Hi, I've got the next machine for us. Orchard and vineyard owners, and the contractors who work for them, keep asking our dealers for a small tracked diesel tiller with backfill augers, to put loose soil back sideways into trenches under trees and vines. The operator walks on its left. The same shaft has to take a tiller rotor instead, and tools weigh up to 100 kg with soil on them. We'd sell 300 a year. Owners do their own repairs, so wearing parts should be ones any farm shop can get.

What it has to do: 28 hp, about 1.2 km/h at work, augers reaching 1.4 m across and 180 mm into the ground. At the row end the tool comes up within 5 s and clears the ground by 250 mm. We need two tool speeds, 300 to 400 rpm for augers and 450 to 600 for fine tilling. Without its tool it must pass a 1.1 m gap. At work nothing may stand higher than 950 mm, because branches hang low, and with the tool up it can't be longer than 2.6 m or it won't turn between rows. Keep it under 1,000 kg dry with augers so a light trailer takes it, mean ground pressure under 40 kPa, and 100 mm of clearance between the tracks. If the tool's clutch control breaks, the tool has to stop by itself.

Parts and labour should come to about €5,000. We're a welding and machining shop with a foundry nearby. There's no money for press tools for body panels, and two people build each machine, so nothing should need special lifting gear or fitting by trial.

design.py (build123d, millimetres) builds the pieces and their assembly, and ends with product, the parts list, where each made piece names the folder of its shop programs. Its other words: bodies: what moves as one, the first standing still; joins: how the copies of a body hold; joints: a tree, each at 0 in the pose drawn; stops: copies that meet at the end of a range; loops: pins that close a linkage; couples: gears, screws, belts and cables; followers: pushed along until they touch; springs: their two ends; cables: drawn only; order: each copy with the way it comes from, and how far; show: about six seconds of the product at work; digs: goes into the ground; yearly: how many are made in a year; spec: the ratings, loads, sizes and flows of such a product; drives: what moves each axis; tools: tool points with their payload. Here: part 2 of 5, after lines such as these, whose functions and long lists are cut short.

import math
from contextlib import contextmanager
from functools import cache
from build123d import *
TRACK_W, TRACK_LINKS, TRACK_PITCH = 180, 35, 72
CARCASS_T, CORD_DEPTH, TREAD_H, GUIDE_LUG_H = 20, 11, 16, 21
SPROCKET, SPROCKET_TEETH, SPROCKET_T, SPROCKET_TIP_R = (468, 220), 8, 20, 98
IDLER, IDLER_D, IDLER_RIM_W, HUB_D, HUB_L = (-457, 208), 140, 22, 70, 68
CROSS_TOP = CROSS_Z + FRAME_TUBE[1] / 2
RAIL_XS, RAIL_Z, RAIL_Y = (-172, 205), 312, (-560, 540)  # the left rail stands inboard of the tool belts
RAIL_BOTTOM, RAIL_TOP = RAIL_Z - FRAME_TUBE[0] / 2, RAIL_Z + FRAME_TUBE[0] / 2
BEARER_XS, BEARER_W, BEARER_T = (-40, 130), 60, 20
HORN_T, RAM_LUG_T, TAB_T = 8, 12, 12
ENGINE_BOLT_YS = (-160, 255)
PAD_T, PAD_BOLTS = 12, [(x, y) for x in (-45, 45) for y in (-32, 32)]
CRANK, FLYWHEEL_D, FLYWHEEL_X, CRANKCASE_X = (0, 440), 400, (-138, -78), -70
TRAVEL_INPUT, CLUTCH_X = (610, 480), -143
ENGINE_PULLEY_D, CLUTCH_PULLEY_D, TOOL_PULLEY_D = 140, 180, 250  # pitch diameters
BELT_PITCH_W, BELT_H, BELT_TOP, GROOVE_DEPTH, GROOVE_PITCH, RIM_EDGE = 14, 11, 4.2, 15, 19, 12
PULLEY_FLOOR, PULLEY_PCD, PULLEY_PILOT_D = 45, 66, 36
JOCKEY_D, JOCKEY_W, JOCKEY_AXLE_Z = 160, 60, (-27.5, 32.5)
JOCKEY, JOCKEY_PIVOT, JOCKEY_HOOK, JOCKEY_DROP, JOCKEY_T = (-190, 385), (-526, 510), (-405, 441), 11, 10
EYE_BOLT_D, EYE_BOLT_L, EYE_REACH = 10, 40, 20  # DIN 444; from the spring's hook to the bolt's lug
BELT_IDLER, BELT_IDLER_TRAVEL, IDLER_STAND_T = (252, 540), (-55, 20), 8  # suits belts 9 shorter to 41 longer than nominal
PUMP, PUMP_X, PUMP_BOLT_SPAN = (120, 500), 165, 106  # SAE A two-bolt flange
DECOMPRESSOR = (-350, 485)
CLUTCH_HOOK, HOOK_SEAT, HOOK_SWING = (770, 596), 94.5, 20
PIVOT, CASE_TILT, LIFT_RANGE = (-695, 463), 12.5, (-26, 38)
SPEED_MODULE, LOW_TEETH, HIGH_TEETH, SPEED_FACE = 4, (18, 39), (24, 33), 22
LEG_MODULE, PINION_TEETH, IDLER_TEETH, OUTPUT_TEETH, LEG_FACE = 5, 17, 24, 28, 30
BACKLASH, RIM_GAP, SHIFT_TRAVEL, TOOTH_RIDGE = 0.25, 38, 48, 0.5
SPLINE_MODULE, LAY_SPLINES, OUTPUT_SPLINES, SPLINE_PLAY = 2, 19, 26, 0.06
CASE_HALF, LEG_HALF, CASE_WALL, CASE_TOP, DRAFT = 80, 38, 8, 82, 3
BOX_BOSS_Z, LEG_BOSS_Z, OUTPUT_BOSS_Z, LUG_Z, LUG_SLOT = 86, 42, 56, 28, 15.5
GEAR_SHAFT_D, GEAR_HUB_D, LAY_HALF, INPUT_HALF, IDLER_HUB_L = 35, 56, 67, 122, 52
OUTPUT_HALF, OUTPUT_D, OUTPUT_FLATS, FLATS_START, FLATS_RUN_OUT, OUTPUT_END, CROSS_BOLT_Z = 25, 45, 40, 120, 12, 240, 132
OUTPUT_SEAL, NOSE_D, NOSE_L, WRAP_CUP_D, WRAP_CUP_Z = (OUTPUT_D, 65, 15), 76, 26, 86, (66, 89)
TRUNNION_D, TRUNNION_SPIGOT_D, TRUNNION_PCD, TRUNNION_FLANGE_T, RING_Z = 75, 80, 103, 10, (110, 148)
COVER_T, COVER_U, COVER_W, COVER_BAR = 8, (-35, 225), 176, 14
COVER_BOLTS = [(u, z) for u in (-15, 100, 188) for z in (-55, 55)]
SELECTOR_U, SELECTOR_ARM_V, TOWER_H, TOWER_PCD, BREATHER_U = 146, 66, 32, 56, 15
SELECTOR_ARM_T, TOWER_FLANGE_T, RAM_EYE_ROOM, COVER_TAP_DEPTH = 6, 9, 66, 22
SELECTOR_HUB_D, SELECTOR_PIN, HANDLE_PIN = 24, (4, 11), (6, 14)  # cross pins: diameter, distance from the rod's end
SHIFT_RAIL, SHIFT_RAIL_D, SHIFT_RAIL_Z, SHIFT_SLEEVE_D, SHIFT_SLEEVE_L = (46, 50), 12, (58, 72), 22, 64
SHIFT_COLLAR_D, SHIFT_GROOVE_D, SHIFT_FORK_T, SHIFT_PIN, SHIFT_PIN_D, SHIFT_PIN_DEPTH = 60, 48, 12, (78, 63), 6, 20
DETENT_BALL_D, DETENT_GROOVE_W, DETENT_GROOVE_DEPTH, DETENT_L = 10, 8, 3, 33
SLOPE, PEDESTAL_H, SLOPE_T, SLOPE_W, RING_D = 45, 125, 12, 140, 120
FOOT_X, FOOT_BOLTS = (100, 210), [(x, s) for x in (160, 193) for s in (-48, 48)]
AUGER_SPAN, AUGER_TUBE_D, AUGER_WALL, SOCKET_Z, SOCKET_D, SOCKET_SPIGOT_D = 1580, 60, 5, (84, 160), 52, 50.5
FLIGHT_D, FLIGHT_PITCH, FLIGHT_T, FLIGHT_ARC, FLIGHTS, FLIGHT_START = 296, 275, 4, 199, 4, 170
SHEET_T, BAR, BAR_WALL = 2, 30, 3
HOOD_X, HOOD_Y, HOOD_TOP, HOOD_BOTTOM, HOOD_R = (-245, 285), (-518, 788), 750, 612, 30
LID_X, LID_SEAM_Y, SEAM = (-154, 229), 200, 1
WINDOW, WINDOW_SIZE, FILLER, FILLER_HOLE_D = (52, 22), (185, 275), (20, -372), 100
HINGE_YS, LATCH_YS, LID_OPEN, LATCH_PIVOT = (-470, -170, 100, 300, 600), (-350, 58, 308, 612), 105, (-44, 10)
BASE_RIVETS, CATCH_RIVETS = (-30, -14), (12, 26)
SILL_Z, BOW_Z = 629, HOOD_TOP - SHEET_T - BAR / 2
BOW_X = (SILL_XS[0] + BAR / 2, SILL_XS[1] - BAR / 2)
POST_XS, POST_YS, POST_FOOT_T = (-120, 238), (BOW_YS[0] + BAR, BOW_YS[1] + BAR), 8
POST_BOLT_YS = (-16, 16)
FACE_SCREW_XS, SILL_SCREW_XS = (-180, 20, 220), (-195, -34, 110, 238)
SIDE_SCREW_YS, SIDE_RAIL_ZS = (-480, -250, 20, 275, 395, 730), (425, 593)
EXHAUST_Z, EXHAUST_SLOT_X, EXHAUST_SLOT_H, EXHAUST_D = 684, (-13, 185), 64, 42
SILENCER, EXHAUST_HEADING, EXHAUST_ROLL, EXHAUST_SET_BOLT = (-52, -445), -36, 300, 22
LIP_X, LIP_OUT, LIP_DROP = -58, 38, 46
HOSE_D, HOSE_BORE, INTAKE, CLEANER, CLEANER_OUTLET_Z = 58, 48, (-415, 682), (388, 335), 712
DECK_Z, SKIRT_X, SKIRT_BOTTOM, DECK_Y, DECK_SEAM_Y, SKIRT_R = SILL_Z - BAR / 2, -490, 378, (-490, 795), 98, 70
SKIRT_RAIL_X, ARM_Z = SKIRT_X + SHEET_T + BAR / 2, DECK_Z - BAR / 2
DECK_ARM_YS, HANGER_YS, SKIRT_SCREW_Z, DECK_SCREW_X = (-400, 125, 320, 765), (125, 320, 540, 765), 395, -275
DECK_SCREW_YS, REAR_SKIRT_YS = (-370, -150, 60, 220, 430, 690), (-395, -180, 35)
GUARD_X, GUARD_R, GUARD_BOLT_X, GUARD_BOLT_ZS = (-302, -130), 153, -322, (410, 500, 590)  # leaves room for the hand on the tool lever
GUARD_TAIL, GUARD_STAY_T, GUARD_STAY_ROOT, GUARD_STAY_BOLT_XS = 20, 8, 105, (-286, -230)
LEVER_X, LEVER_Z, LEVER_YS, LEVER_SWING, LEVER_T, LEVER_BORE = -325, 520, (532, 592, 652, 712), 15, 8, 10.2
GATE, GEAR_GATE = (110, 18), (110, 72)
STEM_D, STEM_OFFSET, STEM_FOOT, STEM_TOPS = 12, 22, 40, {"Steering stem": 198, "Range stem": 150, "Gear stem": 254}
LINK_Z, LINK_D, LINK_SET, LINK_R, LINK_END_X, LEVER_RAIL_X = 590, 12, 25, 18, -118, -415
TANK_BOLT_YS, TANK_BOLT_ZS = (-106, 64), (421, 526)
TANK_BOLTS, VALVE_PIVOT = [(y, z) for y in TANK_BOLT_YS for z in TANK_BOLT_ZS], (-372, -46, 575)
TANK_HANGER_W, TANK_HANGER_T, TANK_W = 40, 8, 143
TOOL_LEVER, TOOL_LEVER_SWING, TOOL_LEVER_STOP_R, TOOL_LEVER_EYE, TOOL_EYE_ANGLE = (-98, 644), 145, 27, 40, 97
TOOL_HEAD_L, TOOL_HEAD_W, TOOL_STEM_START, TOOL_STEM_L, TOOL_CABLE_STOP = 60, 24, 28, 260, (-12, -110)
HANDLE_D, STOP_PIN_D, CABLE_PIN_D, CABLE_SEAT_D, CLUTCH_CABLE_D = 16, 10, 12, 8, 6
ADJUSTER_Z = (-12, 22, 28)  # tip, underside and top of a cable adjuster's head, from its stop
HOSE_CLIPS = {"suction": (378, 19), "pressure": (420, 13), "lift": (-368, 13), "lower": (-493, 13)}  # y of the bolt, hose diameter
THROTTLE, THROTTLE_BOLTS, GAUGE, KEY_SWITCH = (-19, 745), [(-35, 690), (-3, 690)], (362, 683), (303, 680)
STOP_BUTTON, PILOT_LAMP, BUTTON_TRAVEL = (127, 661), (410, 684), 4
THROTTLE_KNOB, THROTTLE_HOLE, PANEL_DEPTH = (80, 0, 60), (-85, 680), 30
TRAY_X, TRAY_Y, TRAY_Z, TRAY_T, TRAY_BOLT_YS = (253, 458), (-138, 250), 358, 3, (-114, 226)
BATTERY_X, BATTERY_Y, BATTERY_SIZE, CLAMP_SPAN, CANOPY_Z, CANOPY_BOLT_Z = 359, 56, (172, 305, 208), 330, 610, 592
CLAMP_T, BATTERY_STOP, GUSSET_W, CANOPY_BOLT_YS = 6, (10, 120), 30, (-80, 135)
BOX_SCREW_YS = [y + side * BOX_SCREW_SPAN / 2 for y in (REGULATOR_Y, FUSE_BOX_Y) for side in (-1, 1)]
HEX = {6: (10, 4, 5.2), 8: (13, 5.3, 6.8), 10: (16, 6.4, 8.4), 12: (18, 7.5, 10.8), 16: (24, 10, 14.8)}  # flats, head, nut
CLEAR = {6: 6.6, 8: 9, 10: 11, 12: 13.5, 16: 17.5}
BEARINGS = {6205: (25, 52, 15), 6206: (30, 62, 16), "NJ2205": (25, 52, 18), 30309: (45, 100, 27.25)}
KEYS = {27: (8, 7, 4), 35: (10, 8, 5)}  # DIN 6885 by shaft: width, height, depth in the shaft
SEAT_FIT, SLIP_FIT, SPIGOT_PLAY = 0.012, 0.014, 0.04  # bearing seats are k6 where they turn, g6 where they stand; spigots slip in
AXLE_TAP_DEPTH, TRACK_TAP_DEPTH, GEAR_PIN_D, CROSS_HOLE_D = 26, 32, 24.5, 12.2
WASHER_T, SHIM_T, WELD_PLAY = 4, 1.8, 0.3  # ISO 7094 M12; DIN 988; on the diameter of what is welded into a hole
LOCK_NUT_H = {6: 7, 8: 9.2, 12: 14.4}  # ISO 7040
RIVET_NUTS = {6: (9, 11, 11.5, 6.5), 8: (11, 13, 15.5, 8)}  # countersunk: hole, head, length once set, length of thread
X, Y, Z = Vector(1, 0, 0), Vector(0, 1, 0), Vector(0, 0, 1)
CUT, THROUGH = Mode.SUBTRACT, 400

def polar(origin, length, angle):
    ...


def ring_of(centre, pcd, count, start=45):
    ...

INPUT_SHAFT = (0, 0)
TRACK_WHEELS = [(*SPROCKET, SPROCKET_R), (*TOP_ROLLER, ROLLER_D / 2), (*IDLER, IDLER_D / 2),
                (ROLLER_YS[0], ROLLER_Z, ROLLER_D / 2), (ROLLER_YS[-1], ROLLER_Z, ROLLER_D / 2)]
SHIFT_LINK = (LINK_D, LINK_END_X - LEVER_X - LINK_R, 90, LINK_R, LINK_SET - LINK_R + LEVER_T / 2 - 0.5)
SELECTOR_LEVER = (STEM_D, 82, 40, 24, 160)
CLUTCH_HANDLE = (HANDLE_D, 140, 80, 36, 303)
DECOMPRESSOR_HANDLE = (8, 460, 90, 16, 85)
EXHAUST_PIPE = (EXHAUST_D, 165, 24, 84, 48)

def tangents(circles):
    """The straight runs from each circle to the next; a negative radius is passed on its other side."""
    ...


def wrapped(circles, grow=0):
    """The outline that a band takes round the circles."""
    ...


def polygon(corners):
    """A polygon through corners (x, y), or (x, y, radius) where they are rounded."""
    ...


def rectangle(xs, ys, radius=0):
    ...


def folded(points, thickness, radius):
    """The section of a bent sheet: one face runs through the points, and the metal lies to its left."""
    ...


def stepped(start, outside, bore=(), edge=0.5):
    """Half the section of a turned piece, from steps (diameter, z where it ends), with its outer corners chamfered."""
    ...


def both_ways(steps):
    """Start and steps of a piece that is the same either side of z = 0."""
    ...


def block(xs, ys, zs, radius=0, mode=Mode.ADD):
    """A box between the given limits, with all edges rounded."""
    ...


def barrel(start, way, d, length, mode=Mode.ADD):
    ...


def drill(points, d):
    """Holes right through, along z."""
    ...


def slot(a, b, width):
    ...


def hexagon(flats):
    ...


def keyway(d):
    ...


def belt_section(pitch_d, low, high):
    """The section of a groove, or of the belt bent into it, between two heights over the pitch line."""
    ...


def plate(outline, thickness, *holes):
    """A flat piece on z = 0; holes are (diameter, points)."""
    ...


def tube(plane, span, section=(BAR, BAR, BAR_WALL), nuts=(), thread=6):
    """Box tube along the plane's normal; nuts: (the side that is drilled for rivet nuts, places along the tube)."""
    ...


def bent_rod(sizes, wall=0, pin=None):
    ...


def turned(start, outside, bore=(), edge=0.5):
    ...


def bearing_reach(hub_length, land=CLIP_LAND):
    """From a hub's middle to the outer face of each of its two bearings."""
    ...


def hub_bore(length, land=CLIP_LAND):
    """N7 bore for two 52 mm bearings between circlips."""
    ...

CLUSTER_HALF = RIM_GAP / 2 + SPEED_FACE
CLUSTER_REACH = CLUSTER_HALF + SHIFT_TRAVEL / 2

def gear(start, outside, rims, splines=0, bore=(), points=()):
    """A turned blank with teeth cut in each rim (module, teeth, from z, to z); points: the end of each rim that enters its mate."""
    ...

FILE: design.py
def tooth_vee(module, teeth):
    """The ends of the 90 degree vee, cut along each gap, that points the teeth from root to tip."""
    radii = (module * teeth / 2 - 0.9 * module, module * teeth / 2 + 1.1 * module)
    return [(r, 0, r * math.sin(math.pi / teeth) - TOOTH_RIDGE / 2) for r in radii]


WHEEL_L = LAY_HALF - LEG_FACE / 2 - 1.2
WHEEL_RIM = (CLUSTER_REACH - SPEED_FACE - LEG_FACE / 2 - 1, CLUSTER_REACH - LEG_FACE / 2 - 1)
WHEEL_HUB = [(GEAR_HUB_D, WHEEL_RIM[1] - 1), (48, WHEEL_L)]  # its nose bears on the bearing's inner ring alone
RIMS = {
    "Sliding gear": [(SPEED_MODULE, HIGH_TEETH[0], -CLUSTER_HALF, -RIM_GAP / 2), (SPEED_MODULE, LOW_TEETH[0], RIM_GAP / 2, CLUSTER_HALF)],
    "Low wheel": [(SPEED_MODULE, LOW_TEETH[1], *WHEEL_RIM)],
    "High wheel": [(SPEED_MODULE, HIGH_TEETH[1], *WHEEL_RIM)],
    "Lay pinion": [(LEG_MODULE, PINION_TEETH, -LEG_FACE / 2 - 1, LEG_FACE / 2 + 1)],
    "Idler gear": [(LEG_MODULE, IDLER_TEETH, -LEG_FACE / 2, LEG_FACE / 2)],
    "Output gear": [(LEG_MODULE, OUTPUT_TEETH, -LEG_FACE / 2, LEG_FACE / 2)],
}
POINTS = {"Sliding gear": (-1, 1), "Low wheel": (-1,), "High wheel": (-1,)}


def make_sliding_gear():  # the fork runs in a plain groove between two collars, clear of the teeth
    start, outside = both_ways([(SHIFT_GROOVE_D, SHIFT_FORK_T / 2 + 0.25), (SHIFT_COLLAR_D, CLUSTER_HALF - 8), (SHIFT_GROOVE_D, CLUSTER_HALF)])
    with BuildPart() as cluster:
        add(gear(start, outside, RIMS["Sliding gear"], bore=[(GEAR_SHAFT_D, CLUSTER_HALF)], points=POINTS["Sliding gear"]))
        keyway(GEAR_SHAFT_D)
    return cluster.part


def make_low_wheel():
    return gear(0, WHEEL_HUB, RIMS["Low wheel"], LAY_SPLINES, points=POINTS["Low wheel"])


def make_high_wheel():
    return gear(0, WHEEL_HUB, RIMS["High wheel"], LAY_SPLINES, points=POINTS["High wheel"])


def make_lay_pinion():
    half = LEG_FACE / 2 + 1
    return gear(-half, [(GEAR_HUB_D, half)], RIMS["Lay pinion"], LAY_SPLINES)


def make_idler_gear():  # its two roller bearings carry 6.9 kN each, with their inner rings' ribs toward the middle
    return gear(-IDLER_HUB_L / 2, [(HUB_D, IDLER_HUB_L / 2)], RIMS["Idler gear"], bore=hub_bore(IDLER_HUB_L))


def make_output_gear():
    half = OUTPUT_HALF - 0.2
    return gear(*both_ways([(76, half - 4), (62, half)]), RIMS["Output gear"], OUTPUT_SPLINES)


def gear_pin(length):
    """A fixed pin with a collar between its two bearings, tapped at both ends."""
    reach, (d, _, width) = bearing_reach(IDLER_HUB_L), BEARINGS["NJ2205"]
    start, outside = both_ways([(31, reach - width), (d - SLIP_FIT, reach + 1), (GEAR_PIN_D - SPIGOT_PLAY, length / 2)])
    return turned(start, outside, both_ways([(0, length / 2 - AXLE_TAP_DEPTH), (12, length / 2)])[1])


def make_long_gear_pin():
    return gear_pin(2 * BOX_BOSS_Z - 0.4)


def make_gear_pin():  # the gear pins also dowel the case halves
    return gear_pin(2 * LEG_BOSS_Z - 0.4)


def make_case_cover():
    return plate(rectangle(COVER_U, (-COVER_W / 2, COVER_W / 2), 4), COVER_T, (CLEAR[8], COVER_BOLTS),
                 (13, [(SELECTOR_U, 0)]), (16, [(SHIFT_RAIL[0], 0), (BREATHER_U, 0)]))


def make_cover_rail():
    half = COVER_BAR / 2
    return plate(rectangle((-half, half), (-half, half)), COVER_U[1] - COVER_U[0] - COVER_BAR)


def make_cover_cross_bar():
    half = COVER_BAR / 2
    return plate(rectangle((-half, half), (-half, half)), COVER_W)


def make_cover_rib():
    return plate(polygon([(0, 1), (62, -23, 1), (64, -18, 1), (0, COVER_T + COVER_BAR)]), COVER_T)


def make_selector_plate():
    bolts = [(u - SELECTOR_U, z) for u, z in COVER_BOLTS[2:]]
    return plate(rectangle((-60, 56), (-68, 68), 10), COVER_T, (CLEAR[8], bolts), (13, [(0, 0)]), (6, ring_of((0, 0), TOWER_PCD, 3, 0)))


def make_selector_tower():
    with BuildPart() as tower:
        revolve(stepped(0, [(70, TOWER_FLANGE_T), (40, TOWER_H)], [(22, 7.2), (STEM_D + 0.2, TOWER_H)], 1), Axis.Z)
        drill(ring_of((0, 0), TOWER_PCD, 3, 0), CLEAR[6])
    return tower.part


def make_selector_lever():
    return bent_rod(SELECTOR_LEVER, pin=SELECTOR_PIN)


def make_selector_arm():  # the shift fork's pin runs in its slot
    reach = SELECTOR_U - SHIFT_PIN[0]
    with BuildPart() as arm:
        add(plate(wrapped([(0, 0, 20), (reach + 6, 0, 10)]), SELECTOR_ARM_T, (SELECTOR_HUB_D + WELD_PLAY, [(0, 0)])))
        extrude(slot((reach - 2, 0), (reach + 6, 0), SHIFT_PIN_D + 0.3), SELECTOR_ARM_T, dir=Z, mode=CUT)
    return arm.part


def make_selector_hub():
    length, (d, z) = CASE_TOP - SELECTOR_ARM_V - 0.3, SELECTOR_PIN
    with BuildPart() as hub:
        revolve(stepped(0, [(SELECTOR_HUB_D, length)], [(STEM_D + 0.1, length)]), Axis.Z)
        barrel((-SELECTOR_HUB_D, 0, z), X, d, 2 * SELECTOR_HUB_D, CUT)
    return hub.part


def make_shift_rail():
    half = SHIFT_RAIL_Z[1] - 0.25
    return turned(-half, [(SHIFT_RAIL_D - 0.05, half)], edge=0)


def make_shift_sleeve():  # three detent grooves: low, neutral and high
    half, r, top = SHIFT_SLEEVE_L / 2, SHIFT_SLEEVE_D / 2, DETENT_GROOVE_W / 2
    floor = top - DETENT_GROOVE_DEPTH
    with BuildPart() as sleeve:
        revolve(stepped(-half, [(SHIFT_SLEEVE_D, half)], [(SHIFT_RAIL_D, half)]), Axis.Z)
        for z in (-SHIFT_TRAVEL / 2, 0, SHIFT_TRAVEL / 2):
            groove = [(r, z - top), (r, z + top), (r - DETENT_GROOVE_DEPTH, z + floor), (r - DETENT_GROOVE_DEPTH, z - floor)]
            revolve(Plane.XZ * polygon(groove), Axis.Z, mode=CUT)
    return sleeve.part


def make_shift_fork():
    (u, top), v, mouth = SHIFT_PIN, SHIFT_RAIL[1], 227
    prongs = [(*polar(polar(INPUT_SHAFT, 12, mouth), 38, mouth + turn), 4) for turn in (90, -90)]
    outline = polygon([*prongs, (-5, v, 15), (u - 8, v, 3), (u - 8, top, 2), (u + 8, top, 2), (u + 8, 35, 10)])
    with BuildPart() as fork:
        add(plate(outline, SHIFT_FORK_T, (SHIFT_SLEEVE_D + WELD_PLAY, [SHIFT_RAIL])))
        extrude(slot(INPUT_SHAFT, polar(INPUT_SHAFT, 40, mouth), SHIFT_GROOVE_D + 1), SHIFT_FORK_T, dir=Z, mode=CUT)
        r, depth = SHIFT_PIN_D / 2, SHIFT_PIN_DEPTH + 1
        hole = Pos(u, top, SHIFT_FORK_T / 2) * polygon([(0, 0), (r, 0), (r, -depth), (0, -depth - 0.6 * r)])
        revolve(hole, Axis((u, top, SHIFT_FORK_T / 2), Y), mode=CUT)
    return fork.part


def make_pedestal_ring():
    length = RING_Z[1] - RING_Z[0]
    return turned(0, [(RING_D, length)], [(TRUNNION_D + 5, length)], 1)


def make_pedestal_web():
    foot = SLOPE_T - PEDESTAL_H
    return plate(polygon([(-64, foot), (64, foot), (46, -30), (-46, -30)]), SLOPE_T, (RING_D, [(0, 0)]))


def make_pedestal_foot():
    return plate(rectangle(FOOT_X, (-SLOPE_W / 2, SLOPE_W / 2), 6), SLOPE_T, (CLEAR[12], FOOT_BOLTS))


# ---------------------------------------------------------------- augers

def socket_hole():
    return (Rot(0, 0, 30) * hexagon(OUTPUT_FLATS)) & Face(Wire.make_circle(OUTPUT_D / 2))


def make_auger_socket():  # its spigot is pressed 80 deep into the tube and carries the bending past the weld
    (mouth, shoulder), length = SOCKET_Z, OUTPUT_END - SOCKET_Z[0]
    with BuildPart() as socket:
        revolve(stepped(0, [(SOCKET_D, shoulder - mouth), (SOCKET_SPIGOT_D + 0.04, length)],
                        [(OUTPUT_D, FLATS_START - mouth), (OUTPUT_FLATS - 2, length)]), Axis.Z)
        extrude(socket_hole(), length, dir=Z, mode=CUT)
        barrel((-SOCKET_D, 0, CROSS_BOLT_Z - mouth), X, CROSS_HOLE_D, 2 * SOCKET_D, CUT)
    return socket.part


def make_wrap_cup():
    """It turns over the output cap's nose, and its greased 1 mm gap keeps soil and weeds from the seal."""
    return turned(WRAP_CUP_Z[0], [(WRAP_CUP_D, WRAP_CUP_Z[1])], [(NOSE_D + 2, SOCKET_Z[0]), (SOCKET_D + WELD_PLAY, WRAP_CUP_Z[1])])


def make_auger_tube():
    length, seat, outer, inner = AUGER_SPAN / 2 - SOCKET_Z[1], OUTPUT_END - SOCKET_Z[1], AUGER_TUBE_D / 2, AUGER_TUBE_D / 2 - AUGER_WALL
    bore = [(inner, seat + 8), (SOCKET_SPIGOT_D / 2, seat + 2), (SOCKET_SPIGOT_D / 2, 0)]
    with BuildPart() as auger_tube:
        revolve(Plane.XZ * polygon([(outer, 0), (outer, length), (inner, length), *bore]), Axis.Z)
    return auger_tube.part


def make_auger_cap():  # keeps soil and water out of the tube
    with BuildPart() as cap:
        barrel((0, 0, 0), Z, AUGER_TUBE_D - 2 * AUGER_WALL - 0.4, FLIGHT_T)
    return cap.part


def flight_face(side, radii):
    """One face of the flight in a section through its axis; the plate cuts thicker where it is steeper."""
    return [(r, side * FLIGHT_T / 2 * math.hypot(1, FLIGHT_PITCH / (math.tau * r))) for r in radii]


def make_auger_flight():
    """One pressed section of the flight."""
    radii = (AUGER_TUBE_D / 2 + 0.15, 40, 55, 75, 105, FLIGHT_D / 2)
    with BuildPart() as flight:
        with BuildSketch(Plane.XZ):
            with BuildLine():
                front, back = Spline(flight_face(1, radii)), Spline(flight_face(-1, radii))
                Line(front @ 0, back @ 0)
                Line(front @ 1, back @ 1)
            make_face()
        sweep(path=Edge.make_helix(FLIGHT_PITCH, FLIGHT_PITCH * FLIGHT_ARC / 360, radii[0]), is_frenet=True)
    return flight.part


# ---------------------------------------------------------------- hood frame

def make_post():
    return tube(Plane.XY, (0, BOW_Z + BAR / 2 - 2 - RAIL_TOP - POST_FOOT_T))


def post_foot(reach):
    span = (min(reach - 24, -16), max(reach + 24, 16))
    return plate(rectangle(span, (-30, 30), 5), POST_FOOT_T, (CLEAR[8], [(0, y) for y in POST_BOLT_YS]))


def make_left_post_foot():
    return post_foot(POST_XS[0] - RAIL_XS[0])


def make_right_post_foot():
    return post_foot(POST_XS[1] - RAIL_XS[1])


def make_sill():
    return tube(Plane.ZX, HOOD_Y, nuts=[(X, SIDE_SCREW_YS), (Z, [y for y, _ in HOSE_CLIPS.values()])])


def make_bow():
    return tube(Plane.YZ, BOW_X, nuts=[(-Y, FACE_SCREW_XS)])


def make_cross_sill():
    return tube(Plane.YZ, BOW_X, nuts=[(-Y, SILL_SCREW_XS)])


def make_front_stay():
    return tube(Plane.XY, (0, BOW_Z - SILL_Z + BAR - 2))


def make_side_rail():
    return tube(Plane.ZX, (POST_YS[0] + BAR / 2, POST_YS[1] - BAR / 2), nuts=[(X, [*TRAY_BOLT_YS, *BOX_SCREW_YS]), (Z, CANOPY_BOLT_YS)])


def make_deck_arm():
    return tube(Plane.YZ, (SKIRT_RAIL_X + BAR / 2, BOW_X[0]), nuts=[(Z, [DECK_SCREW_X])])


def make_skirt_rail():
    return tube(Plane.ZX, (DECK_ARM_YS[0] - BAR / 2, DECK_ARM_YS[-1] + BAR / 2), nuts=[(Z, DECK_SCREW_YS), (-X, REAR_SKIRT_YS + HANGER_YS)])


def make_skirt_hanger():
    return tube(Plane.XY, (-BAR / 2, ARM_Z - BAR / 2 - SKIRT_SCREW_Z), nuts=[(-X, [0])])


def make_tank_hanger():  # two of them carry the oil tank from the skirt rail
    half = TANK_HANGER_W / 2
    outline = rectangle((-half, half), (TANK_BOLT_ZS[0] - half, ARM_Z - BAR / 2))
    return plate(outline, TANK_HANGER_T, (CLEAR[8], [(0, z) for z in TANK_BOLT_ZS]))


def make_lever_rail():
    return tube(Plane.ZX, (0, DECK_ARM_YS[3] - DECK_ARM_YS[2] - BAR))


def make_lever_tab():
    x, top = LEVER_RAIL_X - LEVER_X, ARM_Z - BAR / 2 - LEVER_Z
    outline = polygon([(x - 12, top), (x - 12, -16, 25), (16, -16, 14), (16, 16, 14), (x + 16, 16, 15), (x + 12, top)])
    return plate(outline, TAB_T, (8, [(0, 0)]))


# ---------------------------------------------------------------- hood, deck and guards; hood pieces have z = 0 at its top

def make_left_hood_side():
    x = HOOD_X[0]
    section = folded([(LID_X[0] - SEAM, 0), (x, 0), (x, DECK_Z + SHEET_T + 0.5 - HOOD_TOP)], SHEET_T, HOOD_R - SHEET_T)
    holes = [(GAUGE, 52.5), *((p, 22.5) for p in (KEY_SWITCH, STOP_BUTTON, PILOT_LAMP)), (THROTTLE_HOLE, 12),
             *((p, CLEAR[6]) for p in THROTTLE_BOLTS), *(((y, SILL_Z), 7) for y in SIDE_SCREW_YS)]
    with BuildPart() as side:
        extrude(Plane.XZ.offset(-HOOD_Y[0]) * section, HOOD_Y[1] - HOOD_Y[0], dir=Y)
        for (y, z), d in holes:
            barrel((x, y, z - HOOD_TOP), X, d, SHEET_T, CUT)
        drill([(LID_X[0] + dx, y) for y in LATCH_YS for dx in BASE_RIVETS], 4.1)
    return side.part


def make_right_hood_side():
    x = HOOD_X[1]
    section = folded([(x, HOOD_BOTTOM - HOOD_TOP), (x, 0), (LID_X[1] + SEAM, 0)], SHEET_T, HOOD_R - SHEET_T)
    with BuildPart() as side:
        extrude(Plane.XZ.offset(-HOOD_Y[0]) * section, HOOD_Y[1] - HOOD_Y[0], dir=Y)
        for y in SIDE_SCREW_YS:
            barrel((x, y, SILL_Z - HOOD_TOP), -X, 7, SHEET_T, CUT)
        hose_way = slot((INTAKE[0], INTAKE[1] - HOOD_TOP), (INTAKE[0] + 30, INTAKE[1] - HOOD_TOP), HOSE_D + 6)
        extrude(Plane.YZ.offset(x) * hose_way, SHEET_T, dir=-X, mode=CUT)
    return side.part


def lid(ys):
    rivets = [(LID_X[0] + dx, y) for y in LATCH_YS if ys[0] < y < ys[1] for dx in CATCH_RIVETS]
    return plate(rectangle((LID_X[0] + SEAM, LID_X[1] - SEAM), ys, 2), SHEET_T, (4.1, rivets))


def make_rear_lid():
    with BuildPart() as piece:
        add(lid((HOOD_Y[0] + SEAM, LID_SEAM_Y - SEAM / 2)))
        with BuildSketch():
            with Locations(WINDOW):
                RectangleRounded(*WINDOW_SIZE, 15)
            with Locations(FILLER):
                Circle(FILLER_HOLE_D / 2)
        extrude(amount=SHEET_T, mode=CUT)
    return piece.part


def make_front_lid():
    return lid((LID_SEAM_Y + SEAM / 2, HOOD_Y[1] - SEAM))


HOOD_END_SCREWS = [(x, BOW_Z - HOOD_TOP) for x in FACE_SCREW_XS] + [(x, SILL_Z - HOOD_TOP) for x in SILL_SCREW_XS]


def make_front_face():
    low = HOOD_BOTTOM - HOOD_TOP
    outline = polygon([(HOOD_X[0], low + 5, 2), (HOOD_X[1], low + 5), (HOOD_X[1], 0, HOOD_R), (HOOD_X[0], 0, HOOD_R)])
    return plate(outline, SHEET_T, (7, HOOD_END_SCREWS))


def make_rear_face():
    low, z = HOOD_BOTTOM - HOOD_TOP, EXHAUST_Z - HOOD_TOP
    lip = folded([(low - LIP_DROP, LIP_OUT), (low, 0), (low + 8, 0)], SHEET_T, 3)
    with BuildPart() as face:
        add(make_front_face())
        extrude(Plane.YZ.offset(LIP_X) * lip, HOOD_X[1] - LIP_X, dir=X)
        ends = [(EXHAUST_SLOT_X[0] + EXHAUST_SLOT_H / 2, z), (EXHAUST_SLOT_X[1] - EXHAUST_SLOT_H / 2, z)]
        extrude(slot(*ends, EXHAUST_SLOT_H), SHEET_T, dir=Z, mode=CUT)
        drill([(TOOL_LEVER[0], TOOL_LEVER[1] - HOOD_TOP)], 11)  # clears the tip of the tool lever's screw
    return face.part


def deck_screws(ys):
    screws = [(SKIRT_RAIL_X, y) for y in DECK_SCREW_YS] + [(DECK_SCREW_X, y) for y in DECK_ARM_YS]
    return [(x, y) for x, y in screws if ys[0] < y < ys[1]]


def lever_gate(x, y, size):
    extrude(rectangle((x - size[0] / 2, x + size[0] / 2), (y - size[1] / 2, y + size[1] / 2), 8), SHEET_T, dir=Z, mode=CUT)


FRONT_DECK_Y, REAR_DECK_Y = (DECK_SEAM_Y + SEAM / 2, DECK_Y[1]), (DECK_Y[0], DECK_SEAM_Y - SEAM / 2)


def make_front_deck():
    with BuildPart() as deck:
        extrude(rectangle((SKIRT_X, HOOD_X[0] + 1), FRONT_DECK_Y, 3), SHEET_T)
        drill(deck_screws(FRONT_DECK_Y), 7)
        for y, size in zip(LEVER_YS, (GATE, GATE, GATE, GEAR_GATE)):
            lever_gate(LEVER_X - STEM_OFFSET, y, size)
    return deck.part


def make_rear_deck():
    (rear, front), inner = REAR_DECK_Y, HOOD_X[0] + 1
    with BuildPart() as deck:
        extrude(polygon([(SKIRT_X, rear, SKIRT_R), (inner, rear), (inner, front), (SKIRT_X, front)]), SHEET_T)
        drill(deck_screws(REAR_DECK_Y), 7)
        lever_gate(*VALVE_PIVOT[:2], GATE)
    return deck.part


def make_front_skirt():
    rear, front = FRONT_DECK_Y
    with BuildPart() as skirt:
        extrude(folded([(HOOD_X[0], front), (SKIRT_X, front), (SKIRT_X, rear)], SHEET_T, 3), DECK_Z - SKIRT_BOTTOM)
        for y in HANGER_YS:
            for z in (SKIRT_SCREW_Z, ARM_Z):
                barrel((SKIRT_X, y, z - SKIRT_BOTTOM), X, 7, SHEET_T, CUT)
    return skirt.part


def make_rear_skirt():
    rear, front = REAR_DECK_Y
    with BuildPart() as skirt:
        extrude(folded([(SKIRT_X, front), (SKIRT_X, rear), (GUARD_X[0], rear)], SHEET_T, SKIRT_R - SHEET_T), DECK_Z - SKIRT_BOTTOM)
        for (y, z), d in [(DECOMPRESSOR, 16), *((p, CLEAR[8]) for p in TANK_BOLTS), *(((y, ARM_Z), 7) for y in REAR_SKIRT_YS)]:
            barrel((SKIRT_X, y, z - SKIRT_BOTTOM), X, d, SHEET_T, CUT)
        for z in GUARD_BOLT_ZS:
            barrel((GUARD_BOLT_X, rear, z - SKIRT_BOTTOM), Y, 7, SHEET_T, CUT)
    return skirt.part


def make_guard_side():
    """Drawn about the lift pivot; its flange bolts to the skirt."""
    front, low = DECK_Y[0] - PIVOT[0], SKIRT_BOTTOM - PIVOT[1]
    with BuildPart() as side:
        with BuildSketch():
            with BuildLine():
                arc = CenterArc((0, 0), GUARD_R, 90, 205)
                Polyline(arc @ 1, (front - 20, low), (front - 20, GUARD_R), arc @ 0)
            make_face()
        extrude(amount=SHEET_T)
        flange = folded([(front, -32), (front, SHEET_T), (front - 20, SHEET_T)], SHEET_T, 3)
        extrude(Plane.XZ.offset(-low) * flange, GUARD_R - low, dir=Y)
        for z in GUARD_BOLT_ZS:
            barrel((front, z - PIVOT[1], GUARD_BOLT_X - GUARD_X[0]), -X, 7, SHEET_T, CUT)
    return side.part


def make_guard_band():
    front, width = DECK_Y[0] - PIVOT[0] - 6, GUARD_X[1] - GUARD_X[0] - SHEET_T
    with BuildPart() as band:
        with BuildSketch():
            Circle(GUARD_R)
            Circle(GUARD_R - SHEET_T, mode=CUT)
            split(bisect_by=Plane.YZ, keep=Keep.BOTTOM)
            add(rectangle((0, front), (GUARD_R - SHEET_T, GUARD_R)))
            add(rectangle((0, GUARD_TAIL), (-GUARD_R, SHEET_T - GUARD_R)))
        extrude(amount=width, dir=Z)
        notch_x = HOOD_X[0] - GUARD_X[0] - 2 * SHEET_T  # clears the hood's rear face
        block((HOOD_Y[0] - SHEET_T - 1 - PIVOT[0], front), (0, GUARD_R), (notch_x, width), mode=CUT)
        for x in GUARD_STAY_BOLT_XS:
            barrel((GUARD_TAIL / 2, -GUARD_R, x - GUARD_X[0] - SHEET_T), Y, 7, SHEET_T, CUT)
    return band.part


def make_exhaust_pipe():
    return bent_rod(EXHAUST_PIPE, wall=2)


CLAMP_BOLTS = [(BATTERY_X, BATTERY_Y + side * CLAMP_SPAN / 2) for side in (-1, 1)]
STRAP_YS = (TRAY_Y[0] + 14, TRAY_Y[1] - 14)


def make_battery_tray():
    back = SIDE_RAIL_ZS[1] + 14 - TRAY_Z
    section = folded([(TRAY_X[0], back), (TRAY_X[0], 0), (TRAY_X[1], 0), (TRAY_X[1], 30)], TRAY_T, 4)
    with BuildPart() as tray:
        extrude(Plane.XZ.offset(-TRAY_Y[0]) * section, TRAY_Y[1] - TRAY_Y[0], dir=Y)
        drill(CLAMP_BOLTS, CLEAR[8])
        for y in TRAY_BOLT_YS:
            for z in SIDE_RAIL_ZS:
                barrel((TRAY_X[0], y, z - TRAY_Z), X, 7, TRAY_T, CUT)
    return tray.part


def make_tray_gusset():  # one in each end of the tray braces its floor against its back
    width, height = TRAY_X[1] - TRAY_X[0] - 2 * TRAY_T, SIDE_RAIL_ZS[1] - TRAY_Z
    return plate(polygon([(0, 6), (6, 0), (width - 6, 0), (width, 6), (width, GUSSET_W - TRAY_T), (GUSSET_W + 5, GUSSET_W + 5, 40),
                          (GUSSET_W / 2, height, 4), (0, height)]), TRAY_T)


def make_tray_strap():
    return plate(rectangle((-13, 13), (TRAY_Z + 9 - CANOPY_BOLT_Z, 11), 2), TRAY_T, (7, [(0, 0)]))


def make_battery_stop():
    half = BATTERY_STOP[0] / 2
    return plate(rectangle((-half, half), (-half, half)), BATTERY_STOP[1])


def make_battery_clamp():
    half = CLAMP_SPAN / 2
    return plate(rectangle((-14, 14), (-half - 14, half + 14), 5), CLAMP_T, (CLEAR[8], [(0, -half), (0, half)]))


def make_battery_canopy():
    outer = TRAY_X[1] + TRAY_T + SHEET_T
    with BuildPart() as canopy:
        section = folded([(outer, -30), (outer, 0), (TRAY_X[0] - BAR, 0)], SHEET_T, 3)
        extrude(Plane.XZ.offset(-TRAY_Y[0]) * section, TRAY_Y[1] - TRAY_Y[0], dir=Y)
        for y in STRAP_YS:
            barrel((outer, y, CANOPY_BOLT_Z - CANOPY_Z), -X, 7, SHEET_T, CUT)
        drill([(POST_XS[1], y) for y in CANOPY_BOLT_YS], 7)
    return canopy.part


# ---------------------------------------------------------------- hand controls

def make_lever_arm():
    reach, half = LINK_Z - LEVER_Z, STEM_OFFSET - STEM_D / 2
    with BuildPart() as arm:
        extrude(rectangle((-half, half), (-half, reach + 14), 6), LEVER_T)
        drill([(0, 0)], LEVER_BORE)
        extrude(slot((0, reach - 1), (0, reach + 20), LINK_D + 0.5), LEVER_T, dir=Z, mode=CUT)  # fork for the link
    return arm.part


def stem(length, d=STEM_D):
    return turned(0, [(d, length)], edge=0)


def make_steering_stem():
    return stem(STEM_TOPS["Steering stem"] - STEM_FOOT)


def make_range_stem():
    return stem(STEM_TOPS["Range stem"] - STEM_FOOT)


def make_gear_stem():
    return stem(STEM_TOPS["Gear stem"] - STEM_FOOT)


def make_tool_lever_stem():
    return stem(TOOL_STEM_L, HANDLE_D)


def make_stop_pin():
    return stem(TAB_T + LEVER_T + 1, STOP_PIN_D)

def make_shift_link():
    return bent_rod(SHIFT_LINK)


def make_clutch_handle():
    return bent_rod(CLUTCH_HANDLE, pin=HANDLE_PIN)


def make_decompressor_handle():
    return bent_rod(DECOMPRESSOR_HANDLE)


TOOL_LEVER_BOLTS = [(x - TOOL_LEVER[0], SILL_Z - TOOL_LEVER[1]) for x in SILL_SCREW_XS[:2]]
TOOL_EYE = polar((0, 0), TOOL_LEVER_EYE, TOOL_EYE_ANGLE)
TOOL_LEVER_STOPS = [polar(polar((0, 0), TOOL_LEVER_STOP_R, arm), (TOOL_HEAD_W + STOP_PIN_D) / 2, arm + side)
                    for arm, side in ((180, 90), (TOOL_EYE_ANGLE - TOOL_LEVER_SWING, -90))]


def make_tool_lever_bracket():
    (x, z), (left, right) = TOOL_CABLE_STOP, (TOOL_LEVER_BOLTS[0][0] - 14, TOOL_LEVER_BOLTS[1][0] + 14)
    outline = polygon([(x - 14, z - 16, 4), (x + 14, z - 16, 4), (22, -27, 8), (right, -27, 4), (right, -3, 4), (34, 18, 8),
                       (-24, 18, 8), (-45, -3, 8), (left, -3, 4), (left, -27, 4), (x - 14, -27, 3)])
    return plate(outline, TAB_T, (8, [(0, 0)]), (STOP_PIN_D + 0.2, TOOL_LEVER_STOPS), (7, TOOL_LEVER_BOLTS))


def make_tool_lever_head():
    """Lying to the left, 14 degrees past centre, it holds the tool belts tight; a knock or a broken cable stops the tool."""
    with BuildPart() as head:
        with BuildSketch():
            Circle(20)
            for end in ((-TOOL_HEAD_L, 0), TOOL_EYE):
                add(slot((0, 0), end, TOOL_HEAD_W))
        extrude(amount=LEVER_T, dir=Z)
        drill([(0, 0)], LEVER_BORE)
        drill([TOOL_EYE], CABLE_PIN_D + WELD_PLAY)
    return head.part


def make_hook_tab():
    top = DECK_Z - CLUTCH_HOOK[1]
    return plate(polygon([(-16, top), (-16, -16, 14), (16, -16, 14), (16, top)]), TAB_T, (8, [(0, 0)]))


def make_clutch_hook():  # it falls in under the lifted clutch handle, and is pushed aside by its tail to let go
    r, seat = HANDLE_D / 2, -HOOK_SEAT
    notch = [(r, -30, 10), (r, seat, 4), (-4, seat, 4), (-11, seat + 5, 1), (-12, seat - 2, 3)]
    outline = polygon([(-14, 14, 12), (-14, -14, 12), *notch, (r, seat - 44, 10), (r, seat - 80, 6), (r + 18, seat - 80, 6), (r + 18, 14, 20)])
    return plate(outline, LEVER_T, (LEVER_BORE, [(0, 0)]))


# ---------------------------------------------------------------- bought: standard parts

def hex_head(d, height):
    flats = HEX[d][0]
    extrude(hexagon(flats), height)
    revolve(stepped(0, [(flats * 1.16, height)], edge=flats * 0.075), Axis.Z, mode=Mode.INTERSECT)


def make_bolt(d, length):
    with BuildPart() as bolt:
        hex_head(d, HEX[d][1])
        barrel((0, 0, 0), -Z, d, length)
    return bolt.part


def make_flange_bolt():  # DIN 6921
    with BuildPart() as bolt:
        hex_head(16, 15)
        revolve(Plane.XZ * polygon([(0, -25), (8, -25), (8, 0), (17.25, 0), (17.25, 2.4), (11, 5), (0, 5)]), Axis.Z)
    return bolt.part


def make_thin_nut(d):
    with BuildPart() as nut:
        hex_head(d, d / 2)
        Hole(d / 2)
    return nut.part


def make_lock_nut(d):
    flats, _, height = HEX[d]
    with BuildPart() as nut:
        hex_head(d, height)
        revolve(Plane.XZ * polygon([(0, height), (0.47 * flats, height), (0.4 * flats, LOCK_NUT_H[d]), (0, LOCK_NUT_H[d])]), Axis.Z)
        Hole(d / 2)
    return nut.part


def make_rivet_nut(d):  # setting folds its neck to a collar behind the wall; the collar is left off
    hole, head, length, threaded = RIVET_NUTS[d]
    neck = hole / 2 - 0.9
    with BuildPart() as nut:
        revolve(Plane.XZ * polygon([(neck, 0), (head / 2, 0), (hole / 2, (hole - head) / 2), (hole / 2, -length),
                                    (d / 2, -length), (d / 2, threaded - length), (neck, threaded - length)]), Axis.Z)
    return nut.part


def make_eye_bolt():
    centre = EYE_REACH + 0.3  # the spring's curved hook bears on the eye's edges
    with BuildPart() as bolt:
        barrel((-6, 0, centre), X, 2 * EYE_BOLT_D - 0.2, 12)
        barrel((0, 0, centre), -Z, EYE_BOLT_D, EYE_BOLT_L)
        barrel((-6, 0, centre), X, EYE_BOLT_D + 0.04, 12, CUT)
    return bolt.part


def make_cable_adjuster():
    tip, neck, top = ADJUSTER_Z
    with BuildPart() as adjuster:
        extrude(Plane.XY.offset(neck) * hexagon(13), top - neck)
        barrel((0, 0, tip), Z, 10, neck - tip)
        drill([(0, 0)], CLUTCH_CABLE_D + 0.6)  # clears the cable right through
    return adjuster.part


def clip_eye(d):
    return Vector(0, d / 2 + 10, d / 2 + 3)


def make_p_clip(d):
    with BuildPart() as clip:
        extrude(rectangle((-7.5, 7.5), (-7, clip_eye(d).Y)), 2)
        barrel(clip_eye(d) - X * 8.5, X, d + 5, 17)
        barrel(clip_eye(d) - X * 8.5, X, d + 0.4, 17, CUT)
        drill([(0, 0)], CLEAR[6])
    return clip.part


def make_cap_screw(length):
    with BuildPart() as screw:
        revolve(stepped(-length, [(10, 0), (16, 10)]), Axis.Z)
        extrude(Plane.XY.offset(4.5) * hexagon(8), 6, mode=CUT)
    return screw.part


SHOULDER_SCREW_D = 10  # shoulder diameter, h8
SHOULDER_SCREW_L = 10  # shoulder length, +0.25 / 0
SHOULDER_SCREW_M = 8  # thread, major diameter
SHOULDER_SCREW_PITCH = 1.25  # thread pitch
SHOULDER_SCREW_B = 13  # thread length below the shoulder, neck included
SHOULDER_SCREW_NECK = 6.25  # neck diameter between thread and shoulder
SHOULDER_SCREW_NECKW = 2.8  # neck length, without thread
SHOULDER_SCREW_RELIEF = 2  # grinding relief under the head, where the shoulder doesn't guide
SHOULDER_SCREW_HEAD = 16  # head diameter
SHOULDER_SCREW_K = 7  # head height
SHOULDER_SCREW_HEX = 5  # hexagon socket, across flats
SHOULDER_SCREW_SOCKET = 4.2  # socket depth


def make_shoulder_screw_screw():
    down = (Align.CENTER, Align.CENTER, Align.MAX)
    with BuildPart() as screw:
        with Locations((0, 0, SHOULDER_SCREW_L + SHOULDER_SCREW_K)):
            Cylinder(SHOULDER_SCREW_HEAD / 2, SHOULDER_SCREW_K, align=down)
        chamfer(screw.edges().group_by(Axis.Z)[-1], 0.04 * SHOULDER_SCREW_HEAD)
        with BuildSketch(Plane.XY.offset(SHOULDER_SCREW_L + SHOULDER_SCREW_K)):
            RegularPolygon(SHOULDER_SCREW_HEX / 2, 6, major_radius=False)
        extrude(amount=-SHOULDER_SCREW_SOCKET, mode=Mode.SUBTRACT)
        with Locations((0, 0, SHOULDER_SCREW_L)):
            Cylinder(0.47 * SHOULDER_SCREW_D, SHOULDER_SCREW_RELIEF, align=down)
        with Locations((0, 0, SHOULDER_SCREW_L - SHOULDER_SCREW_RELIEF)):
            Cylinder(SHOULDER_SCREW_D / 2, SHOULDER_SCREW_L - SHOULDER_SCREW_RELIEF, align=down)  # the ground shoulder
        chamfer(screw.edges().group_by(Axis.Z)[0], 0.03 * SHOULDER_SCREW_D)
        Cylinder(SHOULDER_SCREW_NECK / 2, SHOULDER_SCREW_NECKW, align=down)
        with Locations((0, 0, -SHOULDER_SCREW_NECKW)):
            Cylinder(SHOULDER_SCREW_M / 2, SHOULDER_SCREW_B - SHOULDER_SCREW_NECKW, align=down)  # the thread, at its major diameter
        chamfer(screw.edges().group_by(Axis.Z)[0], 0.6 * SHOULDER_SCREW_PITCH)
    return screw.part


def make_ring(bore, d, length):
    return turned(0, [(d, length)], [(bore, length)], 0)


def make_spring_pin(d, length):  # ISO 8752 as driven in; its slot is left off
    return turned(-length / 2, [(d, length / 2)], [(0.6 * d, length / 2)], 0.2)


def make_rivet():
    with BuildPart() as rivet:
        revolve(Plane.XZ * polygon([(0, -6.4), (3.5, -6.4, 2.2), (3.5, -4), (2, -4), (2, 0), (3.5, 0), (3.5, 2.4, 2.2), (0, 2.4)]), Axis.Z)
    return rivet.part


def raceway(number, play=0):
    d, outside, width = BEARINGS[number]
    land = d + 0.32 * (outside - d) + play
    return [(land, (width + play) / 3), (land - 3, (2 * width - play) / 3), (land, width - 6 * play)]


def make_inner_ring(number):
    d, _, width = BEARINGS[number]
    return turned(0, raceway(number), [(d, width)], 0.3)


def make_outer_ring(number):
    # Balls or rollers, cage and seals are one band on this ring, which runs in the inner ring's raceway
    d, outside, width = BEARINGS[number]
    with BuildPart() as ring:
        revolve(stepped(0, [(outside, width)], [(d + 0.7 * (outside - d), width)], 0.3), Axis.Z)
        revolve(stepped(0.6, [(outside - 2, width - 0.6)], raceway(number, 0.1), 0), Axis.Z)
    return ring.part


def make_circlip(bore, d, thickness):
    with BuildPart() as clip:
        add(make_ring(bore, d, thickness))
        block((0, d), (-d / 12, d / 12), (0, thickness), mode=CUT)
    return clip.part


def make_key(d, length):
    width, height, _ = KEYS[d]
    return plate(slot((0, (width - length) / 2), (0, (length - width) / 2), width), height)


def make_lip_seal(d, outside, width):
    return turned(0, [(outside, width)], [(outside - 5, width - 3), (d, width)], 0.3)


def make_trunnion_bush():
    return turned(-2.5, [(TRUNNION_D + 20, 0), (TRUNNION_D + 5.09, 37.5)], [(TRUNNION_D, 37.5)], 0.3)


def make_breather():
    with BuildPart() as plug:
        extrude(hexagon(22), 7)
        revolve(stepped(-8, [(16, 9), (20, 14)], edge=1), Axis.Z)
    return plug.part


def make_detent_body():
    return turned(0, [(16, DETENT_L)], [(DETENT_BALL_D + 0.1, 12), (0, DETENT_L)], 0.3)


def make_detent_ball():
    with BuildPart() as ball:
        Sphere(DETENT_BALL_D / 2)
    return ball.part


def make_ball_knob(d=40, bore=STEM_D):
    with BuildPart() as knob:
        with Locations((0, 0, d / 2 - 3)):
            Sphere(d / 2)
        split(bisect_by=Plane.XY)
        barrel((0, 0, 0), Z, bore, 20, CUT)
    return knob.part


def make_grommet():
    return turned(-1.5, [(15, 0), (12, SHEET_T), (15, SHEET_T + 1.5)], [(7, SHEET_T + 1.5)])


def make_grip(length=60, d=STEM_D):
    r = d / 2
    with BuildPart() as grip:
        revolve(Plane.XZ * polygon([(r - 0.3, -length), (r + 3, -length), (r + 6, 8, 7), (0, 8), (0, 0), (r - 0.3, 0)]), Axis.Z)
    return grip.part


# ---------------------------------------------------------------- bought: track and belts

def track_stations():
    """A place on the cord line at every half pitch, from the window that lies straight ahead of the sprocket: x along it, y inward."""
    circles = [(y, z, r + CORD_DEPTH) for y, z, r in TRACK_WHEELS]
    runs = tangents(circles)
    legs = []
    for circle, (_, arrive), (leave, onward) in zip(circles, runs[-1:] + runs, runs):
        first, last = (math.atan2(p[1] - circle[1], p[0] - circle[0]) for p in (arrive, leave))
        legs.append((circle, first, (last - first) % math.tau * circle[2], math.dist(leave, onward)))
    loop = sum(arc + run for _, _, arc, run in legs)
    stations = []
    for k in range(2 * TRACK_LINKS):
        left = (loop * k / (2 * TRACK_LINKS) - legs[0][1] * circles[0][2]) % loop
        for circle, first, arc, run in legs:
            if left <= arc + run:
                out = math.degrees(first + min(left, arc) / circle[2])
                stations.append(Location(polar(polar(circle, circle[2], out), max(left - arc, 0), out + 90), out + 90))
                break
            left -= arc + run
    return stations


def make_track():
    skin, edge = CORD_DEPTH - CARCASS_T, TRACK_W / 2
    with BuildPart() as link:
        for side in (-1, 1):
            sections = [Plane.XY.offset(side * z) * polygon([(x - 22, skin + 5), (x - 12, skin - high), (x + 12, skin - high), (x + 22, skin + 5)])
                        for z, x, high in ((15, 5, TREAD_H), (42, 5, TREAD_H), (54, -5, TREAD_H), (edge - 1, -5, TREAD_H - 2))]
            loft(sections, ruled=True)
            guide = polygon([(-15, CORD_DEPTH - 4), (15, CORD_DEPTH - 4), (6, CORD_DEPTH + GUIDE_LUG_H), (-6, CORD_DEPTH + GUIDE_LUG_H)])
            extrude(Plane.XY.offset(side * 23) * guide, 9, both=True)
    stations = track_stations()
    with BuildPart() as track:
        extrude(wrapped(TRACK_WHEELS, CARCASS_T), edge, both=True)
        extrude(wrapped(TRACK_WHEELS), edge, both=True, mode=CUT)
        with Locations(*stations[::2]):
            Box(38, 36, 25, mode=CUT)  # windows for the sprocket's teeth
        with Locations(*stations[1::2]):
            add(link.part)
    return track.part


def v_belt(pulleys):
    start, end = (Vector(p) for p in tangents(pulleys)[0])
    way = (end - start).normalized()
    section = belt_section(2 * pulleys[0][2], BELT_TOP - BELT_H, BELT_TOP)  # as on its larger pulley all round
    with BuildPart() as belt:
        sweep(Plane(start, x_dir=way.cross(Z), z_dir=way) * section, path=wrapped(pulleys).wire())
    return belt.part


def make_travel_belt():
    return v_belt([(*TRAVEL_INPUT, CLUTCH_PULLEY_D / 2), (*BELT_IDLER, -JOCKEY_D / 2 - BELT_TOP), (*CRANK, ENGINE_PULLEY_D / 2)])


def make_tool_belt():
    return v_belt([(*PIVOT, TOOL_PULLEY_D / 2), (*JOCKEY, -JOCKEY_D / 2 - BELT_TOP), (*CRANK, ENGINE_PULLEY_D / 2)])


# ---------------------------------------------------------------- bought: engine, drawn about its crankshaft

ENGINE_BASE = CROSS_TOP + BEARER_T - CRANK[1]
ENGINE_FOOT_T, STUD_L = 24, 14
STUDS = {  # root, way, diameter
    "starter": ((95, 262, -2), X, 12), "solenoid": ((95, 262, -24), X, 6), "earth": ((105, -215, 40), X, 12),
    "alternator": ((135, -125, 50), -Y, 10), "sender": ((-40, -125, 225), Y, 14), "governor": ((-30, -70, 120), Z, 16),
    "fuel valve": ((-5, -95, 120), Z, 20),
}


def make_engine():
    """Horizontal single-cylinder diesel of the ZS1125 kind, head to the rear."""
    intake = (INTAKE[0], INTAKE[1] - CRANK[1])
    with BuildPart() as engine:
        block((CRANKCASE_X, PUMP_X), (-125, 220), (ENGINE_BASE + 12, 120), 18)  # crankcase
        for x in BEARER_XS:
            block((x - 28, x + 28), (ENGINE_BOLT_YS[0] - 24, ENGINE_BOLT_YS[1] + 24), (ENGINE_BASE, ENGINE_BASE + ENGINE_FOOT_T))
            drill([(x, y) for y in ENGINE_BOLT_YS], CLEAR[16])
        block((-35, 105), (-400, -110), (-75, 90), 14)  # cylinder block
        block((-50, 120), (-465, -395), (-70, 85), 10)  # head
        block((-25, 95), (-520, -460), (-15, 75), 16)  # rocker cover
        for x in (-36, 106):
            for z in (-50, 10, 68):
                barrel((x, -465, z), -Y, 20, 16)  # head nuts
        barrel((35, -520, 30), -Y, 22, 10)
        barrel((105, -440, 70), Vector(1, -1, 1), 22, 60)  # injector
        block((CRANKCASE_X, 150), (-402, -125), (80, 255), 18)  # water hopper
        barrel((*FILLER, 240), Z, 56, 38)
        barrel((*FILLER, 278), Z, 72, 12)
        block((20, 80), (-105, -45), (110, 262), 6)  # pillar of the lifting eye
        block((-60, 130), (10, 200), (115, 130))  # tank saddle
        barrel((CRANKCASE_X, 262, 50), X, 90, 165)  # starter
        barrel((0, 262, -12), X, 44, 95)  # its solenoid
        barrel((110, intake[0] - 2, 20), X, HOSE_BORE, 50)  # intake manifold
        block((138, 188), (intake[0] - 27, intake[0] + 28), (-10, intake[1] + 30), 14)
        barrel((175, *intake), X, HOSE_BORE + 0.5, 46)
        barrel((*SILENCER, 60), Z, 40, 60)  # exhaust stub
        for root, way, d in STUDS.values():
            barrel(root, way, d, STUD_L)
        barrel((CRANKCASE_X, 0, 0), X, 55.1, 80, CUT)  # main bearing
        barrel((-35, DECOMPRESSOR[0], DECOMPRESSOR[1] - CRANK[1]), X, 16.1, 25, CUT)
        barrel((PUMP_X, PUMP[0], PUMP[1] - CRANK[1]), -X, 82.6, 7, CUT)
        for side in (-1, 1):
            barrel((PUMP_X, PUMP[0] + side * PUMP_BOLT_SPAN / 2, PUMP[1] - CRANK[1]), -X, 10, 20, CUT)
    return engine.part


def make_fuel_tank():
    with BuildPart() as tank:
        block((CRANKCASE_X, 160), (-30, 285), (130, 268), 28)
    return tank.part


def make_fuel_cap():
    return turned(0, [(60, 18), (84, 48)], edge=6)


def make_lifting_eye():
    with BuildPart() as eye:
        barrel((0, 0, 0), Z, 34, 12)
        with Locations(Location((0, 0, 36), (90, 0, 0))):
            Torus(24, 7)
    return eye.part


SILENCER_OUTLET_Z, SILENCER_CROWN = EXHAUST_Z - CRANK[1] - 120, 32


def make_silencer():
    with BuildPart() as silencer:
        revolve(stepped(0, [(80, SILENCER_OUTLET_Z + SILENCER_CROWN)], edge=6), Axis.Z)
        barrel((0, 0, SILENCER_OUTLET_Z), X, EXHAUST_D + 0.5, 50, CUT)  # socket of the tail pipe
        barrel((0, 0, SILENCER_OUTLET_Z), -X, EXHAUST_D - 4, 20, CUT)
        barrel((EXHAUST_SET_BOLT, 0, SILENCER_OUTLET_Z), Z, 8, SILENCER_CROWN, CUT)
    return silencer.part


def make_flywheel():  # z = 0 is the pulley's face
    width = FLYWHEEL_X[1] - FLYWHEEL_X[0]
    with BuildPart() as wheel:
        revolve(stepped(-width - 85, [(55, -width), (FLYWHEEL_D, 0), (PULLEY_PILOT_D - SPIGOT_PLAY, 10)], edge=1), Axis.Z)
        revolve(Plane.XZ * polygon([(65, 0), (75, -30), (135, -30), (145, 0)]), Axis.Z, mode=CUT)
        for point in ring_of((0, 0), PULLEY_PCD, 4):
            barrel(point, -Z, 10, 26, CUT)
    return wheel.part


def make_decompressor():
    return turned(-24, [(16, 25)], [(0, 8), (8, 25)])


CLEANER_OUTLET = Vector(-20, 0, 0), Vector(polar((0, 0), 1, -75))


def make_air_cleaner():
    """Oil-bath cleaner with its rain cap and band bracket; z = 0 is its outlet."""
    wall, bolt_z = HOOD_X[1] - CLEANER[0], SILL_Z - CLEANER_OUTLET_Z
    with BuildPart() as cleaner:
        revolve(Plane.XZ * polygon([(0, -160), (68, -160, 22), (72, -88), (78, -88), (78, -76), (74, -76), (74, -30), (77, -30),
                                    (77, -20), (74, -20), (74, 36, 22), (32, 36), (32, 70), (0, 70)]), Axis.Z)
        loft([Plane.XY.offset(z) * rectangle((-half, half), (-half, half), 0.6 * half) for z, half in ((68, 64), (78, 74), (126, 56), (134, 44))], ruled=True)
        barrel(*CLEANER_OUTLET, HOSE_BORE + 0.5, 116)
        block((wall, -60), (-40, 40), (-70, -36))
        block((wall, wall + 4), (-75, 75), (bolt_z - 14, 4))
        for y in SIDE_SCREW_YS[3:5]:
            barrel((wall, y - CLEANER[1], bolt_z), X, CLEAR[6], 4, CUT)
    return cleaner.part


HOSE_CUFF = 32
HOSE_ENDS = [Vector(191, *INTAKE), Vector(*CLEANER, CLEANER_OUTLET_Z) + CLEANER_OUTLET[0] + CLEANER_OUTLET[1] * 86]


def make_intake_hose():
    way = -CLEANER_OUTLET[1]
    with BuildLine() as route:
        Spline(HOSE_ENDS[0] + X * HOSE_CUFF, (335, -372, 678), (414, -200, 670), (430, 20, 690), HOSE_ENDS[1] - way * HOSE_CUFF, tangents=(X, way))
    path, folds = route.edge(), 110
    frames = [(HOSE_ENDS[0], X), *((path @ (k / folds), path % (k / folds)) for k in range(folds + 1)), (HOSE_ENDS[1], way)]
    planes = [Plane(point - HOSE_ENDS[0], x_dir=way.cross(Z), z_dir=way) for point, way in frames]
    sizes = [HOSE_D - 4, *(HOSE_D - 4 * (1 - k % 2) for k in range(folds + 1)), HOSE_D - 4]
    outside = [Edge.make_circle(d / 2, plane) for d, plane in zip(sizes, planes)]
    inside = [Edge.make_circle(HOSE_BORE / 2, plane) for plane in [planes[0], *planes[1:-1:2], planes[-1]]]
    walls = [Face.make_surface_from_curves(a, b) for rings in (outside, inside) for a, b in zip(rings, rings[1:])]
    return Solid(Shell(walls + [Face(Wire(outside[end]), [Wire(inside[end])]) for end in (0, -1)]))


def make_hose_clip():
    with BuildPart() as clip:
        add(make_ring(HOSE_D - 4, HOSE_D - 2, 12))
        block((-10, 10), (HOSE_D / 2 - 1.5, HOSE_D / 2 + 7), (0, 12), 2)
    return clip.part


# ---------------------------------------------------------------- bought: transaxle, drawn about its axle

AXLE_TUBE_X, CAM_X, CAM_DROOP, CAM_SWING, HANDLE_SEAT = 330, CLUTCH_X + 30, 12, 25, Vector(62, 0, 13)
SHIFT_RODS = [(y - LINK_SET - SPROCKET[0], LINK_Z - SPROCKET[1]) for y in LEVER_YS]
ROD_COLLAR_X, ROD_TRAVEL = (-54, -46), (LINK_Z - LEVER_Z) * math.tan(math.radians(LEVER_SWING))
AXLE_PAD_Z = RAIL_BOTTOM - PAD_T - SPROCKET[1]
AXLE_BOLTS = [(rail + x, y) for rail in RAIL_XS for x, y in PAD_BOLTS]
AXLE_CASE, AXLE_HALF, AXLE_WALL = [(8, 2, 104), (110, 164, 88), (214, 360, 30), (0, 360, 30)], 90, 8
# The working gear, 1.2 km/h, as pitch radii (pinion, wheel)
FIRST_STAGE, RANGE_STAGE, SECOND_STAGE, FINAL_STAGE = (32, 54), (32, 54), (20, 72), (18, 86)
FIRST_STAGE_X, RANGE_STAGE_X, SECOND_STAGE_X, FINAL_STAGE_X = (-78, -58), (-48, -26), (-15, 15), (20, 55)
CLUTCH_SHAFT = (TRAVEL_INPUT[0] - SPROCKET[0], TRAVEL_INPUT[1] - SPROCKET[1])
STEERING_SHAFT, COUNTER_SHAFT, RANGE_SHAFT = (60, 85.5), (109, 164), (59.5, 235)
